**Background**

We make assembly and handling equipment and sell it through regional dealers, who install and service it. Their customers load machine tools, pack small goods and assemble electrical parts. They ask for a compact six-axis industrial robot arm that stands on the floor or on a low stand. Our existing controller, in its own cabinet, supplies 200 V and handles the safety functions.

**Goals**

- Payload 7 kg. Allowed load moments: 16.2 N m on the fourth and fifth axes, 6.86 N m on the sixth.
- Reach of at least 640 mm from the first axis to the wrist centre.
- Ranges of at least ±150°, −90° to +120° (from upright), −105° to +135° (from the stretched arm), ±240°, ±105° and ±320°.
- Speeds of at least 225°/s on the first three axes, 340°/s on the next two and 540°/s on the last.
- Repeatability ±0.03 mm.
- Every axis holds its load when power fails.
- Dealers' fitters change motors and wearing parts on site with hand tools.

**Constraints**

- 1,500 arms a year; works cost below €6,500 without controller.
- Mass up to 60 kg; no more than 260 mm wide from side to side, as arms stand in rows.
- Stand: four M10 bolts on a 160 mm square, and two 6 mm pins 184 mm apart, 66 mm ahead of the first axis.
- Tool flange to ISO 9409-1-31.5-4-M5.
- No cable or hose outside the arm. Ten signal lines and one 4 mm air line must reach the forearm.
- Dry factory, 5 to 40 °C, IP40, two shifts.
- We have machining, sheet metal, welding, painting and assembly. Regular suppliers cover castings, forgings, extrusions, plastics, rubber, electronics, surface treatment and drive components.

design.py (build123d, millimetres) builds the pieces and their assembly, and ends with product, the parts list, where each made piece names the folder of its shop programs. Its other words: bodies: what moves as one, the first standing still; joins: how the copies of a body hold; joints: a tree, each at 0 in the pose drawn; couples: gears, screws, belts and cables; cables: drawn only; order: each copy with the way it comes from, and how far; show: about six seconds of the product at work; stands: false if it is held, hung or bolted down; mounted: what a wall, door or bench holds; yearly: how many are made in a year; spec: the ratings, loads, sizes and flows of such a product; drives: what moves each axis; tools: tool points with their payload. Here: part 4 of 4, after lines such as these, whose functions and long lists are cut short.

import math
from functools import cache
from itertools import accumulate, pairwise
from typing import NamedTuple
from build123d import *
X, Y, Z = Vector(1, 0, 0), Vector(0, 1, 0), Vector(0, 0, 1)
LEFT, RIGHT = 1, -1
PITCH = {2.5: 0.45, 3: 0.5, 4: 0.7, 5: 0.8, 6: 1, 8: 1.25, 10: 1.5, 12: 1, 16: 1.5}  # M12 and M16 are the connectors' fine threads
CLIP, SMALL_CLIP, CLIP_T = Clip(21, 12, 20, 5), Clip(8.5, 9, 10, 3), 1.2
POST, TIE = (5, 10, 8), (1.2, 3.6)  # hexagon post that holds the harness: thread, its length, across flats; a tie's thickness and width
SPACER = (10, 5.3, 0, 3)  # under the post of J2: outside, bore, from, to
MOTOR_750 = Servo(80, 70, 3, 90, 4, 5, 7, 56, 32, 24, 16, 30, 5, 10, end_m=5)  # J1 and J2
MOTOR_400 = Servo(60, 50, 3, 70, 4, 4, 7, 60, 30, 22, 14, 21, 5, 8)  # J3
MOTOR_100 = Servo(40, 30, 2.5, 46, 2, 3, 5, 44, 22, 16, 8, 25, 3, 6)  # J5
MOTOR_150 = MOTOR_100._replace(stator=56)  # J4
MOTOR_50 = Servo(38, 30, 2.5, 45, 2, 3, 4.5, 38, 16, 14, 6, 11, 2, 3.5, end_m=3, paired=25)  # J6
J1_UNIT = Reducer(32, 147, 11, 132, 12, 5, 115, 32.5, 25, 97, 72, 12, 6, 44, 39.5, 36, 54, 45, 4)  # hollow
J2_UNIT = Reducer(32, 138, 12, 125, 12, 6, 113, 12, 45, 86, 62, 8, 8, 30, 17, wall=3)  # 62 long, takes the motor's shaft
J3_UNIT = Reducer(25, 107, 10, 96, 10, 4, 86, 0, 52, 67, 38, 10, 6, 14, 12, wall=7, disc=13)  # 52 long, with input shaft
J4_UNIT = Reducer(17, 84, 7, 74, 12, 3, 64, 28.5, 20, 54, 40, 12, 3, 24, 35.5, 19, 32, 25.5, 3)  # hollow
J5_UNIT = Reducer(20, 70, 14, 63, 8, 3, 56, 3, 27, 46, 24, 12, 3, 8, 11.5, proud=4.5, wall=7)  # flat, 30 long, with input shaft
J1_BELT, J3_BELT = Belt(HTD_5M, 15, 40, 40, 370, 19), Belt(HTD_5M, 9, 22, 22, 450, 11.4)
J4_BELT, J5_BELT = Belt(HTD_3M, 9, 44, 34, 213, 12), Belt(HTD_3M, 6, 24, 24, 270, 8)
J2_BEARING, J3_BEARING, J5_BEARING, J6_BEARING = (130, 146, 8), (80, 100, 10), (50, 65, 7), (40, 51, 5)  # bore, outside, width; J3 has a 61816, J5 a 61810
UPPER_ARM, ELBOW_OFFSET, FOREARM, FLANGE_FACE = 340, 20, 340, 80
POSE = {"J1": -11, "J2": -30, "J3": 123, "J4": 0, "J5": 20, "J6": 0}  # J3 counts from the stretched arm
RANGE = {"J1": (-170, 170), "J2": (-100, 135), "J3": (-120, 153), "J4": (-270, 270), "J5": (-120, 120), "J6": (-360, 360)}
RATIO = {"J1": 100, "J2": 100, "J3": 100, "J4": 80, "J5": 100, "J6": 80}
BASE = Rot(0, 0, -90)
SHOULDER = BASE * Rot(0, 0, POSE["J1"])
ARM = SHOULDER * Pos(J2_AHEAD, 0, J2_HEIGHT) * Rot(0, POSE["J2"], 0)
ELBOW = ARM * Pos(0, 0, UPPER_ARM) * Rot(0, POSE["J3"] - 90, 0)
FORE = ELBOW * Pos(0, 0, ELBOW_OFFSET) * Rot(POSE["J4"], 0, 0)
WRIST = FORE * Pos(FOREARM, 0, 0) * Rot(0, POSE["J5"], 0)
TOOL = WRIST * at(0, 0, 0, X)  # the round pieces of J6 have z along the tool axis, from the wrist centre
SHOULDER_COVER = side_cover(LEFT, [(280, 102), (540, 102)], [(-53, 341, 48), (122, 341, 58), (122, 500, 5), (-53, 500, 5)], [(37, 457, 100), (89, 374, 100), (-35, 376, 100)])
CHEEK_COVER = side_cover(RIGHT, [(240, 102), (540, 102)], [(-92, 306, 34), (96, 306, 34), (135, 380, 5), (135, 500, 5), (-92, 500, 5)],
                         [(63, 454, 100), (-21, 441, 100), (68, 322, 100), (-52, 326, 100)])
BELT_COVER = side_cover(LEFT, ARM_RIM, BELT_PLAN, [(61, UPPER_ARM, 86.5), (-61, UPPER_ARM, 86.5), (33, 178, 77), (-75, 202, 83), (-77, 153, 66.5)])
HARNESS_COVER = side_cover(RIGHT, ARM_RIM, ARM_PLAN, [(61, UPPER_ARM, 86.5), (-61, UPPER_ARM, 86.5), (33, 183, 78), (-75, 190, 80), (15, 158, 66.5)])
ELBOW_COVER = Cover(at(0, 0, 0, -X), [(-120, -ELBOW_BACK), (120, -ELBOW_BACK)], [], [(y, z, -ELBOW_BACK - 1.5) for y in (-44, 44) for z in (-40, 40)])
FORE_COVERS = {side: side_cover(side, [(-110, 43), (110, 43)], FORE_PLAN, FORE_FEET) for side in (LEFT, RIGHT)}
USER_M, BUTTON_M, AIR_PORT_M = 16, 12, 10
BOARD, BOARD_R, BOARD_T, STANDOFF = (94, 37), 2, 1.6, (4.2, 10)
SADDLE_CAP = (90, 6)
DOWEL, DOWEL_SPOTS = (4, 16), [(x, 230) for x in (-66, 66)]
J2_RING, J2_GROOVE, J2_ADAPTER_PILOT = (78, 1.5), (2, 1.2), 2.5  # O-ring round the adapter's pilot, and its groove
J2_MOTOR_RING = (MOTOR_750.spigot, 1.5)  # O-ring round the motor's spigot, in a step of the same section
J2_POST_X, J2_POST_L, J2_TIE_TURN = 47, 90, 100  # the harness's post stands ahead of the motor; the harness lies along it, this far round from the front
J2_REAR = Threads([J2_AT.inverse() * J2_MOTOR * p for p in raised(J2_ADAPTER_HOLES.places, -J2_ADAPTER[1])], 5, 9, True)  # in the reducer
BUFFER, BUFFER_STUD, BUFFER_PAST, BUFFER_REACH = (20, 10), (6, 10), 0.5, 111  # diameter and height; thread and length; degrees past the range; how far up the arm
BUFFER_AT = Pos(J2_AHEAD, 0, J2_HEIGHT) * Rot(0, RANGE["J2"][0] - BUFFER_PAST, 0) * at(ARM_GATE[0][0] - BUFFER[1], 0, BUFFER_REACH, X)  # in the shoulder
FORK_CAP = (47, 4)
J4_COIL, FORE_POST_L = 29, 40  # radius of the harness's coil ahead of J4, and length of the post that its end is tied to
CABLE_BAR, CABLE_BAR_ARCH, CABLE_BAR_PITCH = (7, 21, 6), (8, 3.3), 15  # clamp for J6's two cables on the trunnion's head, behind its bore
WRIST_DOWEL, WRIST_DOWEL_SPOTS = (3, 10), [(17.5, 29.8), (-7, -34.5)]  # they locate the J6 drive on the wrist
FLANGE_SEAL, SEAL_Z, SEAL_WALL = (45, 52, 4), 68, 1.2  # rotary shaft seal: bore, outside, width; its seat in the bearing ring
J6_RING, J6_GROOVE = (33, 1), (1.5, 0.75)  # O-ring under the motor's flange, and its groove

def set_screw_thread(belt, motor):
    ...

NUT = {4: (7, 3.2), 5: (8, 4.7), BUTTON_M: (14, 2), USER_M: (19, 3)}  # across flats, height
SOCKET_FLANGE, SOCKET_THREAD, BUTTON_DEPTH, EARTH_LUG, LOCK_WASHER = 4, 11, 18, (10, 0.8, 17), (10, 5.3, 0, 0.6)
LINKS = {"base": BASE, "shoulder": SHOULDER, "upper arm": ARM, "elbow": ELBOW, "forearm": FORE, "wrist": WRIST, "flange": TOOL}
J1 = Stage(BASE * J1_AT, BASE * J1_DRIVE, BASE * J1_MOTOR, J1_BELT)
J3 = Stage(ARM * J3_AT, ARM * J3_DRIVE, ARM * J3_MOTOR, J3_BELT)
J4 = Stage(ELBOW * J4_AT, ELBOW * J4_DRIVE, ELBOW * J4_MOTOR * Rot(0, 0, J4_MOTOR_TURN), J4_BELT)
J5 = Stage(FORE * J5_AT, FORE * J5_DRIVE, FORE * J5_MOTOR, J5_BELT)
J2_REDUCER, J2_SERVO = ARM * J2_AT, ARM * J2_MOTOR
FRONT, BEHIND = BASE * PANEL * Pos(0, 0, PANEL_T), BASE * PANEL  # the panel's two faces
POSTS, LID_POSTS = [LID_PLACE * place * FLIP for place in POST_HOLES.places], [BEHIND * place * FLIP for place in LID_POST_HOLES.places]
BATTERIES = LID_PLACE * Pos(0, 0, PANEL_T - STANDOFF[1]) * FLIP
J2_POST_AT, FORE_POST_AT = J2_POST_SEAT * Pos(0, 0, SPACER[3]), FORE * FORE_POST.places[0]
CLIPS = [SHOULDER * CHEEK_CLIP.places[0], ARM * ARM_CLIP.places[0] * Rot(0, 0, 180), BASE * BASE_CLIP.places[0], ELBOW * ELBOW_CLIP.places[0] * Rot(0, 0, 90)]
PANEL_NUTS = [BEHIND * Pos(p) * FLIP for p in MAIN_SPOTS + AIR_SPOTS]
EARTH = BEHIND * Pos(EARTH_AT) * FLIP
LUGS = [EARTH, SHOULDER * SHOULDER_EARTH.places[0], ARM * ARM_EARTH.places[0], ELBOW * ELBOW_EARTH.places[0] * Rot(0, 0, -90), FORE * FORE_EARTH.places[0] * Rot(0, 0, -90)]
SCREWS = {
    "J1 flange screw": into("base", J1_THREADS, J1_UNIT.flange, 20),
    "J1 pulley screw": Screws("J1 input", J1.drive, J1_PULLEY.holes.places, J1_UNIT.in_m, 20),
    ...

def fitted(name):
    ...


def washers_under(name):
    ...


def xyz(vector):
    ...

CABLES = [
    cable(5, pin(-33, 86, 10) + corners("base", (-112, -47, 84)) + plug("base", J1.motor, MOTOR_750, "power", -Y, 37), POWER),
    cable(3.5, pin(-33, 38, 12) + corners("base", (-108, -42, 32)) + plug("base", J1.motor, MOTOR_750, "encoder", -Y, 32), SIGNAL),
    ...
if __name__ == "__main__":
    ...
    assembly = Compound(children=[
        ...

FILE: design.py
        *fitted("J1 pulley screw"),  # J1 pulley screw
        *fitted("J1 motor screw"),  # J1 motor screw
        *fitted("J1 set screw"),  # J1 set screw
        *fitted("J1 plate screw"),  # J1 plate screw
        *washers_under("J1 plate screw"),  # J1 plate washer
        *fitted("J1 stop screw"),  # J1 stop screw
        *fitted("J1 output screw"),  # J1 output screw
        *fitted("Shoulder earth screw"),  # Shoulder earth screw
        *fitted("Lifting plug screw"),  # Lifting plug screw
        *fitted("Panel screw"),  # Panel screw
        *fitted("Connector screw"),  # Connector screw
        *fitted("Earth screw"),  # Earth screw
        *fitted("Board screw"),  # Board screw
        *fitted("Battery lid screw"),  # Battery lid screw
        *fitted("Base clip screw"),  # Base clip screw
        *fitted("Bottom screw"),  # Bottom screw
        *fitted("J2 motor screw"),  # J2 motor screw
        *fitted("J2 end screw"),  # J2 end screw
        *fitted("J2 adapter screw"),  # J2 adapter screw
        *fitted("J2 post screw"),  # J2 post screw
        *fitted("J2 flange screw"),  # J2 flange screw
        *fitted("J2 output screw"),  # J2 output screw
        *fitted("Cheek screw"),  # Cheek screw
        *fitted("Cheek clip screw"),  # Cheek clip screw
        *fitted("Cheek blanking screw"),  # Cheek blanking screw
        *fitted("Left oval screw"),  # Left oval screw
        *fitted("Right oval screw"),  # Right oval screw
        *fitted("Shoulder cover screw"),  # Shoulder cover screw
        *fitted("Cheek cover screw"),  # Cheek cover screw
        *fitted("J3 flange screw"),  # J3 flange screw
        *fitted("J3 output screw"),  # J3 output screw
        *fitted("J3 trunnion screw"),  # J3 trunnion screw
        *fitted("J3 motor screw"),  # J3 motor screw
        *fitted("J3 set screw"),  # J3 set screw
        *fitted("J3 input set screw"),  # J3 input set screw
        *fitted("J3 plate screw"),  # J3 plate screw
        *washers_under("J3 plate screw"),  # J3 plate washer
        *fitted("Arm clip screw"),  # Arm clip screw
        *fitted("Arm earth screw"),  # Arm earth screw
        *fitted("Arm blanking screw"),  # Arm blanking screw
        *fitted("Belt cover screw"),  # Belt cover screw
        *fitted("Harness cover screw"),  # Harness cover screw
        *fitted("J4 flange screw"),  # J4 flange screw
        *fitted("J4 pulley screw"),  # J4 pulley screw
        *fitted("J4 motor screw"),  # J4 motor screw
        *fitted("J4 set screw"),  # J4 set screw
        *fitted("J4 plate screw"),  # J4 plate screw
        *washers_under("J4 plate screw"),  # J4 plate washer
        *fitted("J4 output screw"),  # J4 output screw
        *fitted("Elbow clip screw"),  # Elbow clip screw
        *fitted("Elbow earth screw"),  # Elbow earth screw
        *fitted("Elbow socket screw"),  # Elbow socket screw
        *fitted("Elbow blanking screw"),  # Elbow blanking screw
        *fitted("Elbow cover screw"),  # Elbow cover screw
        *fitted("J5 flange screw"),  # J5 flange screw
        *fitted("J5 output screw"),  # J5 output screw
        *fitted("J5 trunnion screw"),  # J5 trunnion screw
        *fitted("J5 motor screw"),  # J5 motor screw
        *fitted("J5 set screw"),  # J5 set screw
        *fitted("J5 input set screw"),  # J5 input set screw
        *fitted("J5 plate screw"),  # J5 plate screw
        *washers_under("J5 plate screw"),  # J5 plate washer
        *fitted("Jack screw"),  # Jack screw
        *fitted("Jack block screw"),  # Jack block screw
        *fitted("Wrist clip screw"),  # Wrist clip screw
        *fitted("Post screw"),  # Post screw
        *fitted("J6 cable clamp screw"),  # J6 cable clamp screw
        *fitted("Forearm earth screw"),  # Forearm earth screw
        *fitted("Left forearm cover screw"),  # Left forearm cover screw
        *fitted("Right forearm cover screw"),  # Right forearm cover screw
        *fitted("J6 motor screw"),  # J6 motor screw
        *fitted("J6 end screw"),  # J6 end screw
        *fitted("J6 spline screw"),  # J6 spline screw
        *fitted("J6 cup screw"),  # J6 cup screw
        *fitted("Retainer screw"),  # Retainer screw
        *fitted("Grease plug screw"),  # Grease plug screw
        *fitted("Long ring screw"),  # Long ring screw
        *fitted("Short ring screw"),  # Short ring screw
        *fitted("J6 adapter screw"),  # J6 adapter screw
    ])


# ================================================================ product
def copies(name, count=None):
    return [f"{name}-{k + 1}" for k in range(count or len(SCREWS[name].places))]


def one(*names):
    return [name if name[-1].isdigit() else f"{name}-1" for name in names]


def motor_parts(watts, copy=1, parts=("Stator", "Rotor", "Brake", "Encoder")):
    return [f"{part} {watts} W-{copy}" for part in parts]


def motor_case(watts, copy=1):
    return motor_parts(watts, copy, ("Stator", "Brake", "Encoder"))


def along(place, way=Z):
    """A direction of a place, in the product's frame."""
    return xyz((place * Pos(way)).position - place.position)


def tapped(*sets):
    return [{"male": False, "d": t.m, "pitch": PITCH[t.m], "from": xyz(p.position), "to": xyz((p * Pos(0, 0, -t.depth)).position)} for t in sets for p in t.places]


def threaded(m, low, high, male=True):
    return {"male": male, "d": m, "pitch": PITCH[m], "from": [0, 0, high], "to": [0, 0, low]}


def made(name, material, finish):
    return {name: {"folder": name.lower().replace(" ", "_"), "material": material, "finish": finish}}


def bought(name, material, finish, grams, threads=(), **more):
    return {"bought": name, "material": material, "finish": finish, "grams": grams, **({"threads": list(threads)} if threads else {}), **more}


def motor_pieces(watts, motor, torque, rpm, grams):
    name = f"AC servo motor {watts} W 200 V, {torque} N m, up to {rpm} rpm, with shaft seal, 24 V spring brake, absolute encoder and thermistor overload protector"
    return {f"Stator {watts} W": bought(name, "steel", "black paint", grams[0]), f"Brake {watts} W": bought(name, "steel", "blackened steel", grams[2]),
            f"Rotor {watts} W": bought(name, "steel", "bright steel", grams[1], tapped(motor.end) if motor.end_m else ()),
            f"Encoder {watts} W": bought(name, "PBT-GF30", "#a02020 plastic", grams[3])}


def reducer_pieces(joint, unit, kind, torque, grams):
    name = f"strain wave reducer, {kind} {unit.size}, {RATIO[joint]} to 1, {torque} N m, with crossed roller bearing and lip seals"
    return {f"{joint} reducer housing": bought(name, "steel", "grey steel", grams[0], tapped(J2_REAR) if unit is J2_UNIT else ()),
            f"{joint} flexspline": bought(name, "alloy steel", "bright steel", grams[1], tapped(unit.output)),
            f"{joint} wave generator": bought(name, "bearing steel", "bright steel", grams[2], tapped(unit.input) if unit.bore else ())}


def bearing_pieces(joint, size, kind, grams):
    name = "{} {} x {} x {}".format(kind, *size)
    return {f"{joint} bearing {side} ring": bought(name, "bearing steel", "ground steel", grams / 2) for side in ("outer", "inner")}


def belt_piece(belt, grams):
    return bought(f"timing belt HTD {belt.form.pitch}M, {belt.width} wide, endless, {belt.length} long", "rubber", "black rubber", grams, flexible=True)


def pulley_piece(belt, motor, grams, rims="two flanges"):
    name = f"timing pulley HTD {belt.form.pitch}M, {belt.teeth} teeth, {belt.width} mm belt, {rims}, bore {motor.shaft} with keyway"
    return bought(name, "aluminium", "aluminium", grams, tapped(set_screw_thread(belt, motor)))


def post_piece(length, grams):
    m, thread, flats = POST
    name = f"male-female hexagon standoff M{m} x {length} + {thread}, {flats} across flats, steel"
    return bought(name, "steel", "zinc steel", grams, [threaded(m, -thread, 0), threaded(m, length - thread, length, False)])


CASTING, BAR, STEEL, TOUGH_STEEL, SHEET = "aluminium A356", "aluminium 6061-T6", "steel C45", "alloy steel 42CrMo4", "mild steel S235"
CUP_SET = f"strain wave reducer, cup component set 14 with keyed hub for an end screw, {RATIO['J6']} to 1, 7.8 N m"
JUNCTION_SET = "keyed and latched hybrid connector, plug and socket in shielding zinc shells with cable clamps: 12 contacts 250 V 5 A, 22 contacts 50 V 1 A, earth, and one air contact for 4 mm tube"
IDLER = "sealed thin section ball bearing, clearance C3,"
pieces = {}
for names, material, finish in (
        (("Base", "Shoulder", "Cheek", "Upper arm", "Elbow", "Forearm"), CASTING, "white paint"),
        (("Shoulder cover", "Cheek cover", "Belt cover", "Harness cover", "Elbow cover", "Left forearm cover", "Right forearm cover"), "ABS", "white plastic"),
        (("Connector panel", "Battery lid", "Oval plate"), "aluminium 5052-H32", "white paint"),
        (("Bottom plate", "J1 motor plate", "J3 motor plate", "J5 motor plate", "Jack block"), SHEET, "zinc steel"),
        (("J4 motor plate",), "aluminium 5052-H32", "aluminium"),
        (("J2 adapter",), BAR, "aluminium"),
        (("J1 pulley", "J4 pulley"), BAR, "grey anodised aluminium"),
        (("Wrist body", "J6 adapter", "J6 housing"), BAR, "black anodised aluminium"),
        (("J3 trunnion", "J5 trunnion", "Bearing ring", "Tool flange"), STEEL, "blackened steel"),
        (("Retainer",), TOUGH_STEEL, "blackened steel"),
        (("J1 cable tube", "J4 cable tube"), "acetal (POM)", "white plastic"),
        (("Battery board",), "FR4", "green")):
    for name in names:
        pieces |= made(name, material, finish)
pieces |= motor_pieces(750, MOTOR_750, 2.4, 6000, (1850, 560, 630, 60)) | motor_pieces(400, MOTOR_400, 1.27, 6000, (1020, 340, 310, 30))
pieces |= motor_pieces(150, MOTOR_150, 0.48, 6700, (500, 130, 115, 20)) | motor_pieces(100, MOTOR_100, 0.32, 6500, (400, 105, 115, 20))
pieces |= motor_pieces(50, MOTOR_50, 0.16, 8500, (315, 70, 70, 15))
pieces |= reducer_pieces("J1", J1_UNIT, "high-torque hollow unit", 178, (2950, 700, 520)) | reducer_pieces("J2", J2_UNIT, "high-torque unit", 178, (2050, 800, 400))
pieces |= reducer_pieces("J3", J3_UNIT, "high-torque unit with input shaft", 87, (1380, 420, 250)) | reducer_pieces("J4", J4_UNIT, "hollow unit", 22, (740, 160, 110))
pieces |= reducer_pieces("J5", J5_UNIT, "flat unit with input shaft", 28, (460, 135, 115))
pieces |= bearing_pieces("J2", J2_BEARING, IDLER, 160) | bearing_pieces("J3", J3_BEARING, IDLER, 150)
pieces |= bearing_pieces("J5", J5_BEARING, IDLER, 50) | bearing_pieces("J6", J6_BEARING, "crossed roller bearing", 26)
pieces |= {
    "J6 circular spline": bought(CUP_SET, "cast iron", "grey steel", 45),
    "J6 flexspline": bought(CUP_SET, "alloy steel", "bright steel", 18),
    "J6 wave generator": bought(CUP_SET, "bearing steel", "bright steel", 27),
    "J1 belt": belt_piece(J1_BELT, 19), "J3 belt": belt_piece(J3_BELT, 14), "J4 belt": belt_piece(J4_BELT, 5), "J5 belt": belt_piece(J5_BELT, 4),
    "J1 motor pulley": pulley_piece(J1_BELT.driver, MOTOR_750, 145), "J4 motor pulley": pulley_piece(J4_BELT.driver, MOTOR_150, 24),
    "J3 motor pulley": pulley_piece(J3_BELT.driver, MOTOR_400, 22), "J3 pulley": pulley_piece(J3_BELT, MOTOR_400, 20, "no flanges"),
    "J5 motor pulley": pulley_piece(J5_BELT.driver, MOTOR_100, 7), "J5 pulley": pulley_piece(J5_BELT, MOTOR_100, 6, "no flanges"),
    "J2 O-ring": {"bought": "ORING {}x{}".format(*J2_RING)}, "J2 motor O-ring": {"bought": "ORING {}x{}".format(*J2_MOTOR_RING)},
    "J6 O-ring": {"bought": "ORING {}x{}".format(*J6_RING)},
    "Flange seal": bought("rotary shaft seal {} x {} x {}, slim, without spring, NBR".format(*FLANGE_SEAL), "rubber NBR", "black rubber", 3),
    "Saddle cap": bought("sealing end cap {} x {}".format(*SADDLE_CAP), "rubber NBR", "white paint", 16),
    "J2 buffer": bought("stop buffer {} x {}, polyurethane 95 Shore A, with steel stud M{} x {}".format(*BUFFER, *BUFFER_STUD), "polyurethane", "white plastic", 9,
                        [threaded(BUFFER_STUD[0], -BUFFER_STUD[1], 0)]),
    "Fork cap": bought("sealing end cap {} x {}".format(*FORK_CAP), "rubber NBR", "white paint", 4),
    "Harness clip": bought(f"P-clip {CLIP.d} mm, band {CLIP.band} wide, rubber-lined steel, M{CLIP.m}", "steel", "zinc steel", 12),
    "Wrist cable clip": bought(f"P-clip {SMALL_CLIP.d} mm, band {SMALL_CLIP.band} wide, nylon, M{SMALL_CLIP.m}", "PA6", "black plastic", 0.6),
    "Cable tie": bought(f"cable tie {TIE[1]} x 140, cut short", "PA6", "black plastic", 0.4, flexible=True),
    "J2 cable tie": bought(f"cable tie {TIE[1]} x 200, heat-stabilised, cut short", "PA6", "black plastic", 0.6, flexible=True),
    "Post spacer": bought(f"aluminium round spacer M{POST[0]} x {SPACER[3]}, plain, outside {SPACER[0]}", "aluminium", "aluminium", 0.5),
    "Post washer": {"bought": f"ISO7089 M{POST[0]}"},
    "J6 cable clamp": bought(f"saddle cable clamp for two cables of 3.5 to 4 mm, nylon, two M3 holes {CABLE_BAR_PITCH} apart", "PA6", "black plastic", 0.6),
    "Elbow socket": bought(JUNCTION_SET, "zinc", "nickel", 22), "Elbow plug": bought(JUNCTION_SET, "zinc", "nickel", 22),
    "J2 harness post": post_piece(J2_POST_L, 38), "Forearm harness post": post_piece(FORE_POST_L, 17),
    "Main connector": bought("modular heavy-duty connector size 10B, bulkhead housing with lever, 20 contacts 500 V 16 A, 36 contacts 50 V 4 A, and earth", "aluminium", "light grey paint", 260),
    "Air inlet": bought("bulkhead air block with push-in ports, 6 and 4 mm tube, 5 bar", "aluminium", "aluminium", 60),
    "Air port": bought("push-in pneumatic bulkhead fitting M10, 4 mm tube, 5 bar", "PA6", "white plastic", 2, [threaded(AIR_PORT_M, -SOCKET_THREAD, 0)]),
    "User socket": bought("circular connector M16, 10 pins, panel, 30 V 1 A", "brass", "black plastic", 18, [threaded(USER_M, -SOCKET_THREAD, 0), threaded(USER_M, 3, 11)]),
    "Socket cap": bought("screw cap for circular connector M16", "PA6", "black plastic", 2, [threaded(USER_M, 3, 11, False)]),
    "Socket nut": bought("thin panel nut M16x1.5", "brass", "nickel", 3, [threaded(USER_M, 0, NUT[USER_M][1], False)]),
    "Brake release button": bought("panel push button 12 mm, momentary, flush, 24 V 2 A", "stainless steel 304", "stainless steel", 6, [threaded(BUTTON_M, -12, 0)]),
    "Button nut": bought("thin panel nut M12x1", "brass", "nickel", 1, [threaded(BUTTON_M, 0, NUT[BUTTON_M][1], False)]),
    "Earth lug": bought("crimp ring terminal M5, 1.5-2.5 mm2", "copper", "tin", 1),
    "Toothed lock washer": bought("toothed lock washer DIN 6797 A 5.3", "spring steel", "zinc steel", 0.2),
    "Earth nut": {"bought": "ISO4032 M5"}, "Connector nut": {"bought": "ISO4032 M4"},
    "Standoff": {"bought": f"STANDOFF M3x{STANDOFF[1]}"}, "Dowel": {"bought": "ISO2338 {}x{}".format(*DOWEL)},
    "Wrist dowel": {"bought": "ISO2338 {}x{}".format(*WRIST_DOWEL)},
}
for name, s in SCREWS.items():
    pieces[name] = {"bought": f"{s.kind} M{s.m}x{s.length}", "finish": "blackened steel" if s.body in ("wrist", "flange") else "zinc steel"}

bodies = {
    "base": one("Base", "J1 reducer housing", "J1 belt") + motor_case(750),
    "shoulder": one("Shoulder", "Cheek", "J1 flexspline", "J1 cable tube", "Saddle cap", "J2 buffer", "Shoulder cover", "Cheek cover", "Harness clip-1", "J2 flexspline", "J2 bearing inner ring")
    + one("Earth lug-2", "Toothed lock washer-2") + copies("Dowel", 2) + copies("Oval plate", 2),
    "upper arm": one("Upper arm", "Belt cover", "Harness cover", "Harness clip-2", "J2 reducer housing", "J2 adapter", "J2 O-ring", "J2 motor O-ring", "J2 bearing outer ring",
                     "J2 harness post", "Post spacer", "Post washer-2", "J3 reducer housing", "J3 belt", "J3 motor plate", "J3 bearing outer ring", "Earth lug-3", "Toothed lock washer-3")
    + copies("J2 cable tie", 2) + motor_case(750, 2) + motor_case(400),
    "elbow": one("Elbow", "Elbow cover", "J3 flexspline", "J3 bearing inner ring", "J3 trunnion", "J4 reducer housing", "J4 belt", "J4 motor plate",
                 "Harness clip-4", "Elbow socket", "Elbow plug", "Earth lug-4", "Toothed lock washer-4") + motor_case(150),
    "forearm": one("Forearm", "J4 flexspline", "J4 cable tube", "Forearm harness post", "Post washer", "Wrist cable clip", "Fork cap", "Air port", "User socket-2", "Socket cap-2",
                   "Left forearm cover", "Right forearm cover", "J5 reducer housing", "J5 belt", "J5 motor plate", "Jack block", "J5 bearing outer ring")
    + one("Earth lug-5", "Toothed lock washer-5") + copies("Cable tie", 2) + motor_case(100),
    "wrist": one("Wrist body", "J5 flexspline", "J5 bearing inner ring", "J5 trunnion", "J6 cable clamp", "J6 adapter", "J6 O-ring", "J6 circular spline", "J6 housing",
                 "J6 bearing outer ring", "Bearing ring", "Flange seal") + copies("Wrist dowel", 2) + motor_case(50),
    "flange": one("Tool flange", "J6 bearing inner ring", "Retainer", "J6 flexspline"),
    "J1 input": one("J1 wave generator", "J1 pulley"), "J1 rotor": one("Rotor 750 W-1", "J1 motor pulley"),
    "J2 rotor": one("Rotor 750 W-2", "J2 wave generator"),
    "J3 input": one("J3 wave generator", "J3 pulley"), "J3 rotor": one("Rotor 400 W", "J3 motor pulley"),
    "J4 input": one("J4 wave generator", "J4 pulley"), "J4 rotor": one("Rotor 150 W", "J4 motor pulley"),
    "J5 input": one("J5 wave generator", "J5 pulley"), "J5 rotor": one("Rotor 100 W", "J5 motor pulley"),
    "J6 rotor": one("Rotor 50 W", "J6 wave generator"),
}
for name, s in SCREWS.items():
    bodies[s.body] += copies(name)

AXES = {"J1": (SHOULDER, Z), "J2": (ARM, Y), "J3": (ELBOW, Y), "J4": (FORE, X), "J5": (WRIST, Y), "J6": (WRIST, X)}
STAGES = {"J1": J1, "J3": J3, "J4": J4, "J5": J5}
for name in STAGES:
    s = SCREWS[f"{name} plate screw"]
    pieces[f"{name} plate washer"] = {"bought": f"ISO7089 M{s.m}"}
    bodies[s.body] += copies(f"{name} plate washer", len(s.places))
joints, couples = [], []
for (name, (frame, way)), (parent, child) in zip(AXES.items(), pairwise(LINKS)):
    axis = {"type": "hinge", "at": xyz(frame.position), "axis": along(frame, way)}
    joints.append({"name": name, "on": parent, "moves": child, **axis, "range": [end - POSE[name] for end in RANGE[name]]})
    fast = f"{name} input" if name in STAGES else f"{name} rotor"
    on_child = name == "J2"  # its reducer's housing rides on the link that it moves
    joints.append({"name": fast, "on": child if on_child else parent, "moves": fast, **axis})
    couples.append({"follows": fast, "drive": name, "ratio": RATIO[name] * (1 if on_child else -1), "between": one(f"{name} wave generator", f"{name} flexspline"), "unit": True})
    if name in STAGES:
        joints.append({"name": f"{name} rotor", "on": parent, "moves": f"{name} rotor", **axis, "at": xyz(STAGES[name].motor_pulley.position)})
        couples.append({"follows": f"{name} rotor", "drive": fast, "between": one(f"{name} motor pulley", f"{name} pulley"), "belt": f"{name} belt-1"})


def put(names, place, way=Z, travel=60):
    return {"put": names, "from": along(place, way), "travel": travel}


def screw_in(name):
    return put(copies(name), SCREWS[name].seats[0], Z, SCREWS[name].length + 2)


def group(name, *steps):
    return {"group": name, "steps": list(steps)}


def reducer_parts(joint):
    return one(f"{joint} reducer housing", f"{joint} flexspline", f"{joint} wave generator")


def rings(joint):
    return one(f"{joint} bearing outer ring", f"{joint} bearing inner ring")


def motor_group(joint, watts):
    face = STAGES[joint].motor
    return [{"put": motor_parts(watts)}, put(one(f"{joint} motor plate"), face), screw_in(f"{joint} motor screw"), put(one(f"{joint} motor pulley"), face), screw_in(f"{joint} set screw")]


def plate_on(joint):
    step = screw_in(f"{joint} plate screw")
    return [step | {"put": copies(f"{joint} plate washer", len(step["put"]))}, step]


def belt_on(joint):
    # With the motor slid inward, the endless belt is laid between its pulley's flanges and pushed onto the reducer's plain pulley;
    # the motor is drawn back and its plate's screws are tightened
    return {"put": one(f"{joint} belt"), "in_place": "wound"}


def clip_on(copy, name):
    return [put(one(f"Harness clip-{copy}"), CLIPS[copy - 1]), screw_in(f"{name} clip screw")]


def lug_on(copy, name):
    """The lug comes crimped to its lead."""
    return [put(one(f"Earth lug-{copy}"), LUGS[copy - 1]), put(one(f"Toothed lock washer-{copy}"), LUGS[copy - 1]), screw_in(f"{name} earth screw")]


def cover_on(name, frame, cover):
    return [put(one(name), frame * cover.frame), screw_in(f"{name} screw")]


STANDOFFS = copies("Standoff", len(POSTS + LID_POSTS))
order = [
    {"put": one("Base")},
    group("J1 reducer", {"put": reducer_parts("J1")}, put(one("J1 pulley"), J1.drive, -Z), screw_in("J1 pulley screw")),
    put(["@J1 reducer"], BASE, Z, 80), screw_in("J1 flange screw"), screw_in("J1 stop screw"),
    group("J1 motor", *motor_group("J1", 750)), put(["@J1 motor"], BASE, -Z, 180), *plate_on("J1"), belt_on("J1"),
    group("shoulder", {"put": one("Shoulder")}, put(one("J1 cable tube"), SHOULDER, -Z), put(one("J2 buffer"), SHOULDER * BUFFER_AT, Z, BUFFER_STUD[1] + 2)),
    put(["@shoulder"], SHOULDER, Z, 110), screw_in("J1 output screw"), *lug_on(2, "Shoulder"),
    group("upper arm", {"put": one("Upper arm")}, put(one("J2 reducer housing", "J2 flexspline"), ARM, Y), screw_in("J2 flange screw"), put(rings("J2"), ARM, -Y), screw_in("Arm blanking screw")),
    put(["@upper arm"], ARM, -Y, 260), screw_in("J2 output screw"),
    put(copies("Dowel", 2), SHOULDER, -Y, 20), put(one("Cheek"), SHOULDER, -Y, 100), screw_in("Cheek screw"),
    # The J2 motor goes in through the cheek's trunnion, and in service comes out that way, past the harness.
    group("J2 motor", {"put": motor_parts(750, 2)}, put(one("J2 motor O-ring"), J2_SERVO), put(one("J2 adapter"), J2_SERVO), screw_in("J2 motor screw"),
          put(one("J2 O-ring"), J2_SERVO), put(one("J2 wave generator"), J2_SERVO), screw_in("J2 end screw"),
          put(one("Post spacer"), J2_POST_AT), put(one("J2 harness post"), J2_POST_AT, Z, POST[1] + 2), put(one("Post washer-2"), J2_POST_AT), screw_in("J2 post screw")),
    put(["@J2 motor"], ARM, -Y, 190), screw_in("J2 adapter screw"),
    put(one("Elbow"), ARM, Z, 160),
    group("J3 reducer", {"put": reducer_parts("J3")}, put(one("J3 pulley"), J3.drive), screw_in("J3 input set screw")),
    put(["@J3 reducer"], ARM, Y, 70), screw_in("J3 flange screw"), screw_in("J3 output screw"),
    put(rings("J3"), ARM, -Y), put(one("J3 trunnion"), ARM, -Y), screw_in("J3 trunnion screw"),
    group("J3 motor", *motor_group("J3", 400)), put(["@J3 motor"], ARM, Y, 150), *plate_on("J3"), belt_on("J3"),
    group("J4 reducer", {"put": reducer_parts("J4")}, put(one("J4 pulley"), J4.drive, -Z), screw_in("J4 pulley screw")),
    put(["@J4 reducer"], ELBOW, X, 70), screw_in("J4 flange screw"),
    group("J4 motor", *motor_group("J4", 150)),
    {"put": ["@J4 motor"], "path": [along(ELBOW, move) for move in (-20 * X, 4.5 * Z, -130 * X)]}, *plate_on("J4"), belt_on("J4"),
    group("forearm", {"put": one("Forearm")}, put(one("J4 cable tube"), FORE, -X)), put(["@forearm"], FORE, X, 100), screw_in("J4 output screw"), put(one("Fork cap"), FORE, X, 120),
    group("wrist", {"put": one("Wrist body")}, put(copies("Wrist dowel", 2), TOOL, Z, 12)), put(["@wrist"], FORE, X, 110),
    group("J5 reducer", {"put": reducer_parts("J5")}, put(one("J5 pulley"), J5.drive), screw_in("J5 input set screw")),
    put(["@J5 reducer"], FORE, Y), screw_in("J5 flange screw"), screw_in("J5 output screw"),
    put(rings("J5"), FORE, -Y), put(one("J5 trunnion"), FORE, -Y), screw_in("J5 trunnion screw"),
    group("J5 motor", *motor_group("J5", 100), put(one("Jack block"), FORE, Y), screw_in("Jack screw")),
    put(["@J5 motor"], FORE, Y, 110), *plate_on("J5"), screw_in("Jack block screw"), belt_on("J5"),
    put(one("Forearm harness post"), FORE_POST_AT, Z, 90), put(one("Post washer"), FORE_POST_AT), screw_in("Post screw"),
    put(one("User socket-2"), FORE), put(one("Socket cap-2"), FORE), put(one("Air port"), FORE),
    group("panel", {"put": one("Connector panel")}, put(STANDOFFS[len(POSTS):], FRONT, Z, 14),
          put(one("Main connector", "Air inlet", "User socket-1", "Brake release button"), FRONT),
          screw_in("Connector screw"), screw_in("Earth screw"), put(one("Earth lug"), EARTH), put(one("Toothed lock washer"), EARTH),
          put(copies("Connector nut", len(PANEL_NUTS)) + one("Socket nut", "Button nut", "Earth nut"), EARTH), put(one("Socket cap-1"), FRONT)),
    # The first bundle comes with the elbow's socket and the motors' plugs on, and is threaded from the elbow downward; its contacts click into the panel's inserts outside the base.
    # The second is laid in the forearm with its plugs on; its contacts pass the tube of J4, and click into the elbow's plug outside the elbow. Then both are clipped and tied.
    put(["@panel"], FRONT), screw_in("Panel screw"),
    *clip_on(3, "Base"), *clip_on(1, "Cheek"), {"put": copies("J2 cable tie", 2), "in_place": "tied"}, *clip_on(2, "Arm"), *lug_on(3, "Arm"),
    {"put": one("Harness clip-4"), "path": [along(ELBOW, move) for move in (-20 * X, 8 * Y, -70 * X)]}, screw_in("Elbow clip screw"), *lug_on(4, "Elbow"),
    put(one("Elbow socket", "Elbow plug"), ELBOW, -X, 90), screw_in("Elbow socket screw"), {"put": copies("Cable tie", 2), "in_place": "tied"}, *lug_on(5, "Forearm"),
    group("J6 output", {"put": one("Bearing ring")}, put(one("Flange seal"), TOOL), put(one("Tool flange"), TOOL), put(rings("J6"), TOOL, -Z),
          put(one("Retainer"), TOOL, -Z), screw_in("Retainer screw"), put(one("J6 flexspline"), TOOL, -Z), screw_in("J6 cup screw")),
    group("J6 motor", {"put": motor_parts(50)}, put(one("J6 O-ring"), TOOL), put(one("J6 adapter"), TOOL), screw_in("J6 motor screw"),
          put(one("J6 wave generator"), TOOL), screw_in("J6 end screw")),
    group("J6 drive", {"put": one("J6 housing")}, put(["@J6 output"], TOOL), screw_in("Short ring screw"), put(one("J6 circular spline"), TOOL, -Z),
          screw_in("J6 spline screw"), put(["@J6 motor"], TOOL, -Z), screw_in("Long ring screw")),

    put(["@J6 drive"], TOOL, Z, 100), screw_in("J6 adapter screw"), screw_in("Grease plug screw"),
    # J6's two plugs are now pushed straight down the trunnion's bore onto their sockets, and their cables are clamped on both sides of J5.
    put(one("J6 cable clamp"), FORE, -Y), screw_in("J6 cable clamp screw"), put(one("Wrist cable clip"), FORE, -Y), screw_in("Wrist clip screw"),
    group("batteries", {"put": one("Battery lid")}, put(STANDOFFS[:len(POSTS)], FRONT, Z, 14), put(one("Battery board"), BATTERIES), screw_in("Board screw")),
    put(["@batteries"], FRONT), screw_in("Battery lid screw"),
    put(one("Bottom plate"), BASE, -Z), screw_in("Bottom screw"),
    put(one("Saddle cap"), SHOULDER, Z, 12), screw_in("Lifting plug screw"), screw_in("Elbow blanking screw"),
    put(one("Oval plate-1"), SHOULDER, Y), screw_in("Left oval screw"), put(one("Oval plate-2"), SHOULDER, -Y), screw_in("Right oval screw"), screw_in("Cheek blanking screw"),
    *cover_on("Shoulder cover", SHOULDER, SHOULDER_COVER), *cover_on("Cheek cover", SHOULDER, CHEEK_COVER),
    *cover_on("Belt cover", ARM, BELT_COVER), *cover_on("Harness cover", ARM, HARNESS_COVER), *cover_on("Elbow cover", ELBOW, ELBOW_COVER),
    *cover_on("Left forearm cover", FORE, FORE_COVERS[LEFT]), *cover_on("Right forearm cover", FORE, FORE_COVERS[RIGHT]),
]

JOINS = {
    "press": [("Saddle cap", "Shoulder"), ("Fork cap", "Forearm"), ("Dowel-1", "Shoulder"), ("Dowel-2", "Shoulder"),
              ("J2 bearing outer ring", "Upper arm"), ("J3 bearing outer ring", "Upper arm"), ("J5 bearing outer ring", "Forearm"),
              ("J1 cable tube", "Shoulder"), ("J4 cable tube", "Forearm"), ("Wrist dowel-1", "Wrist body"), ("Wrist dowel-2", "Wrist body"), ("Flange seal", "Bearing ring"),
              # The standoffs are clinched: their heads press the sheet into a groove
              *((post, "Battery lid" if k < len(POSTS) else "Connector panel") for k, post in enumerate(STANDOFFS))],
    "tie": [("Cable tie-1", "Forearm harness post"), ("Cable tie-2", "Forearm harness post"), ("J2 cable tie-1", "J2 harness post"), ("J2 cable tie-2", "J2 harness post")],
}
# Watts and copy of the motor; rated and peak N m; degrees a second. A rating is the lesser of the reducer's and the motor's torque x ratio x 0.75.
# The seals of the two small units drag on their inputs: J4 gives (0.48 x 44/34 x 0.97 - 0.25) x 80 x 0.75 = 21.2 N m, and J5 (0.32 - 0.06) x 100 x 0.75 = 19.5.
# The allowed 16.2 N m take 86 % of either motor's rated torque. J5's drive limits its peak to 37 N m, of the gear's 57.
# J6 turns its allowed 6.86 N m and 0.3 for the seal with 0.12 of its motor's 0.16 N m.
# At full speed the wave generators run at 4750, 4210, 5050, 5050, 6310 and 8080 rpm; in grease, size 32 may run at 4800, 25 at 5600, 20 at 6500, 17 at 7300 and 14 at 8500.
# The J4 motor then runs at 6540 rpm.
DRIVES = {"J1": (750, 1, 178, 433, 285), "J2": (750, 2, 178, 433, 252.5), "J3": (400, 1, 87, 204, 303),
          "J4": (150, 1, 21, 43, 378.75), "J5": (100, 1, 19, 37, 378.75), "J6": (50, 1, 7.8, 23, 606)}


def move(seconds, *angles):
    return {"move": {name: angle - POSE[name] for name, angle in zip(AXES, angles)}, "seconds": seconds}


product = {
    "name": "Six-axis industrial robot arm",
    "yearly": 1500,
    "pieces": pieces,
    "bodies": bodies,
    "joins": [[*one(*pair), how] for how, pairs in JOINS.items() for pair in pairs],
    "joints": joints,
    "couples": couples,
    "drives": [{"joint": name, "by": motor_parts(watts, copy, ("Stator", "Rotor")), "rated": rated, "peak": peak, "speed": speed, "brake": True}
               for name, (watts, copy, rated, peak, speed) in DRIVES.items()],
    "tools": [{"on": "Tool flange-1", "at": xyz((TOOL * Pos(0, 0, FLANGE_FACE)).position), "payload_kg": 7}],
    # The controller stands in its own cabinet; all rails come from it through the main connector.
    # 200 V three-phase, one servo drive a motor, orange cables: J1 and J2 4.4 A (13 A peak) on 0.75 mm2, J3 2.6 A (8 A) on 0.5 mm2,
    #   J4 1.4 A (4.2 A) and J5 1 A (3 A) on 0.3 mm2, J6 0.9 A (2.7 A) on 0.3 mm2; each cable also has the brake's pair and an earth core.
    #   The controller's breaker and the drives' current limits protect them.
    # 24 V, 2.2 A, from six brake outputs, 0.3 to 0.45 A each. The brake release button (grey cable) is an input of the controller.
    # 5 V, 0.6 A, for the six encoders, green cables with a serial pair each. With the mains off they count on 3.6 V from the battery board (red and black leads).
    # 24 V user signals, 10 x 1 A, grey cable from the panel's socket to the forearm's; the blue tube takes air to the forearm's port.
    # The lines of J5 and J6, the user's, the air and the forearm's earth pass the elbow's connector.
    # Emergency stop, guard door and enabling switch open the controller's two contactors: the drives lose power and all brakes close.
    # Protective earth (green-yellow, 1.5 mm2) runs from the main connector to the panel's stud, and by a lead of its own to shoulder, upper arm, elbow and forearm;
    #   the wrist is bonded by a 0.75 mm2 core in the cable of J6, 0.07 ohm.
    "cables": CABLES,
    "order": order,
    "show": [move(1.2, -70, 25, 85, 0, 70, 0), move(0.5, -70, 45, 80, 0, 55, 0), move(0.5, -70, 20, 85, 0, 75, 0), move(1.5, 110, 10, 70, 90, -60, 200),
             move(0.9, 110, 45, 80, 0, 55, 90), move(1.4, *POSE.values())],
    "stands": False,
    "mounted": ["Base-1"],
    "spec": {"grams": 51000, "mates": [["Tool flange-1", "PCD 31.5"], ["Base-1", "holes 160"]],
             "loads": [{"on": "Tool flange-1", "newtons": 70, "way": [0, 0, -1]},
                       *({"joint": joint, "newton_metres": moment} for joint, moment in (("J4", 16.2), ("J5", 16.2), ("J6", 6.86)))]},
}
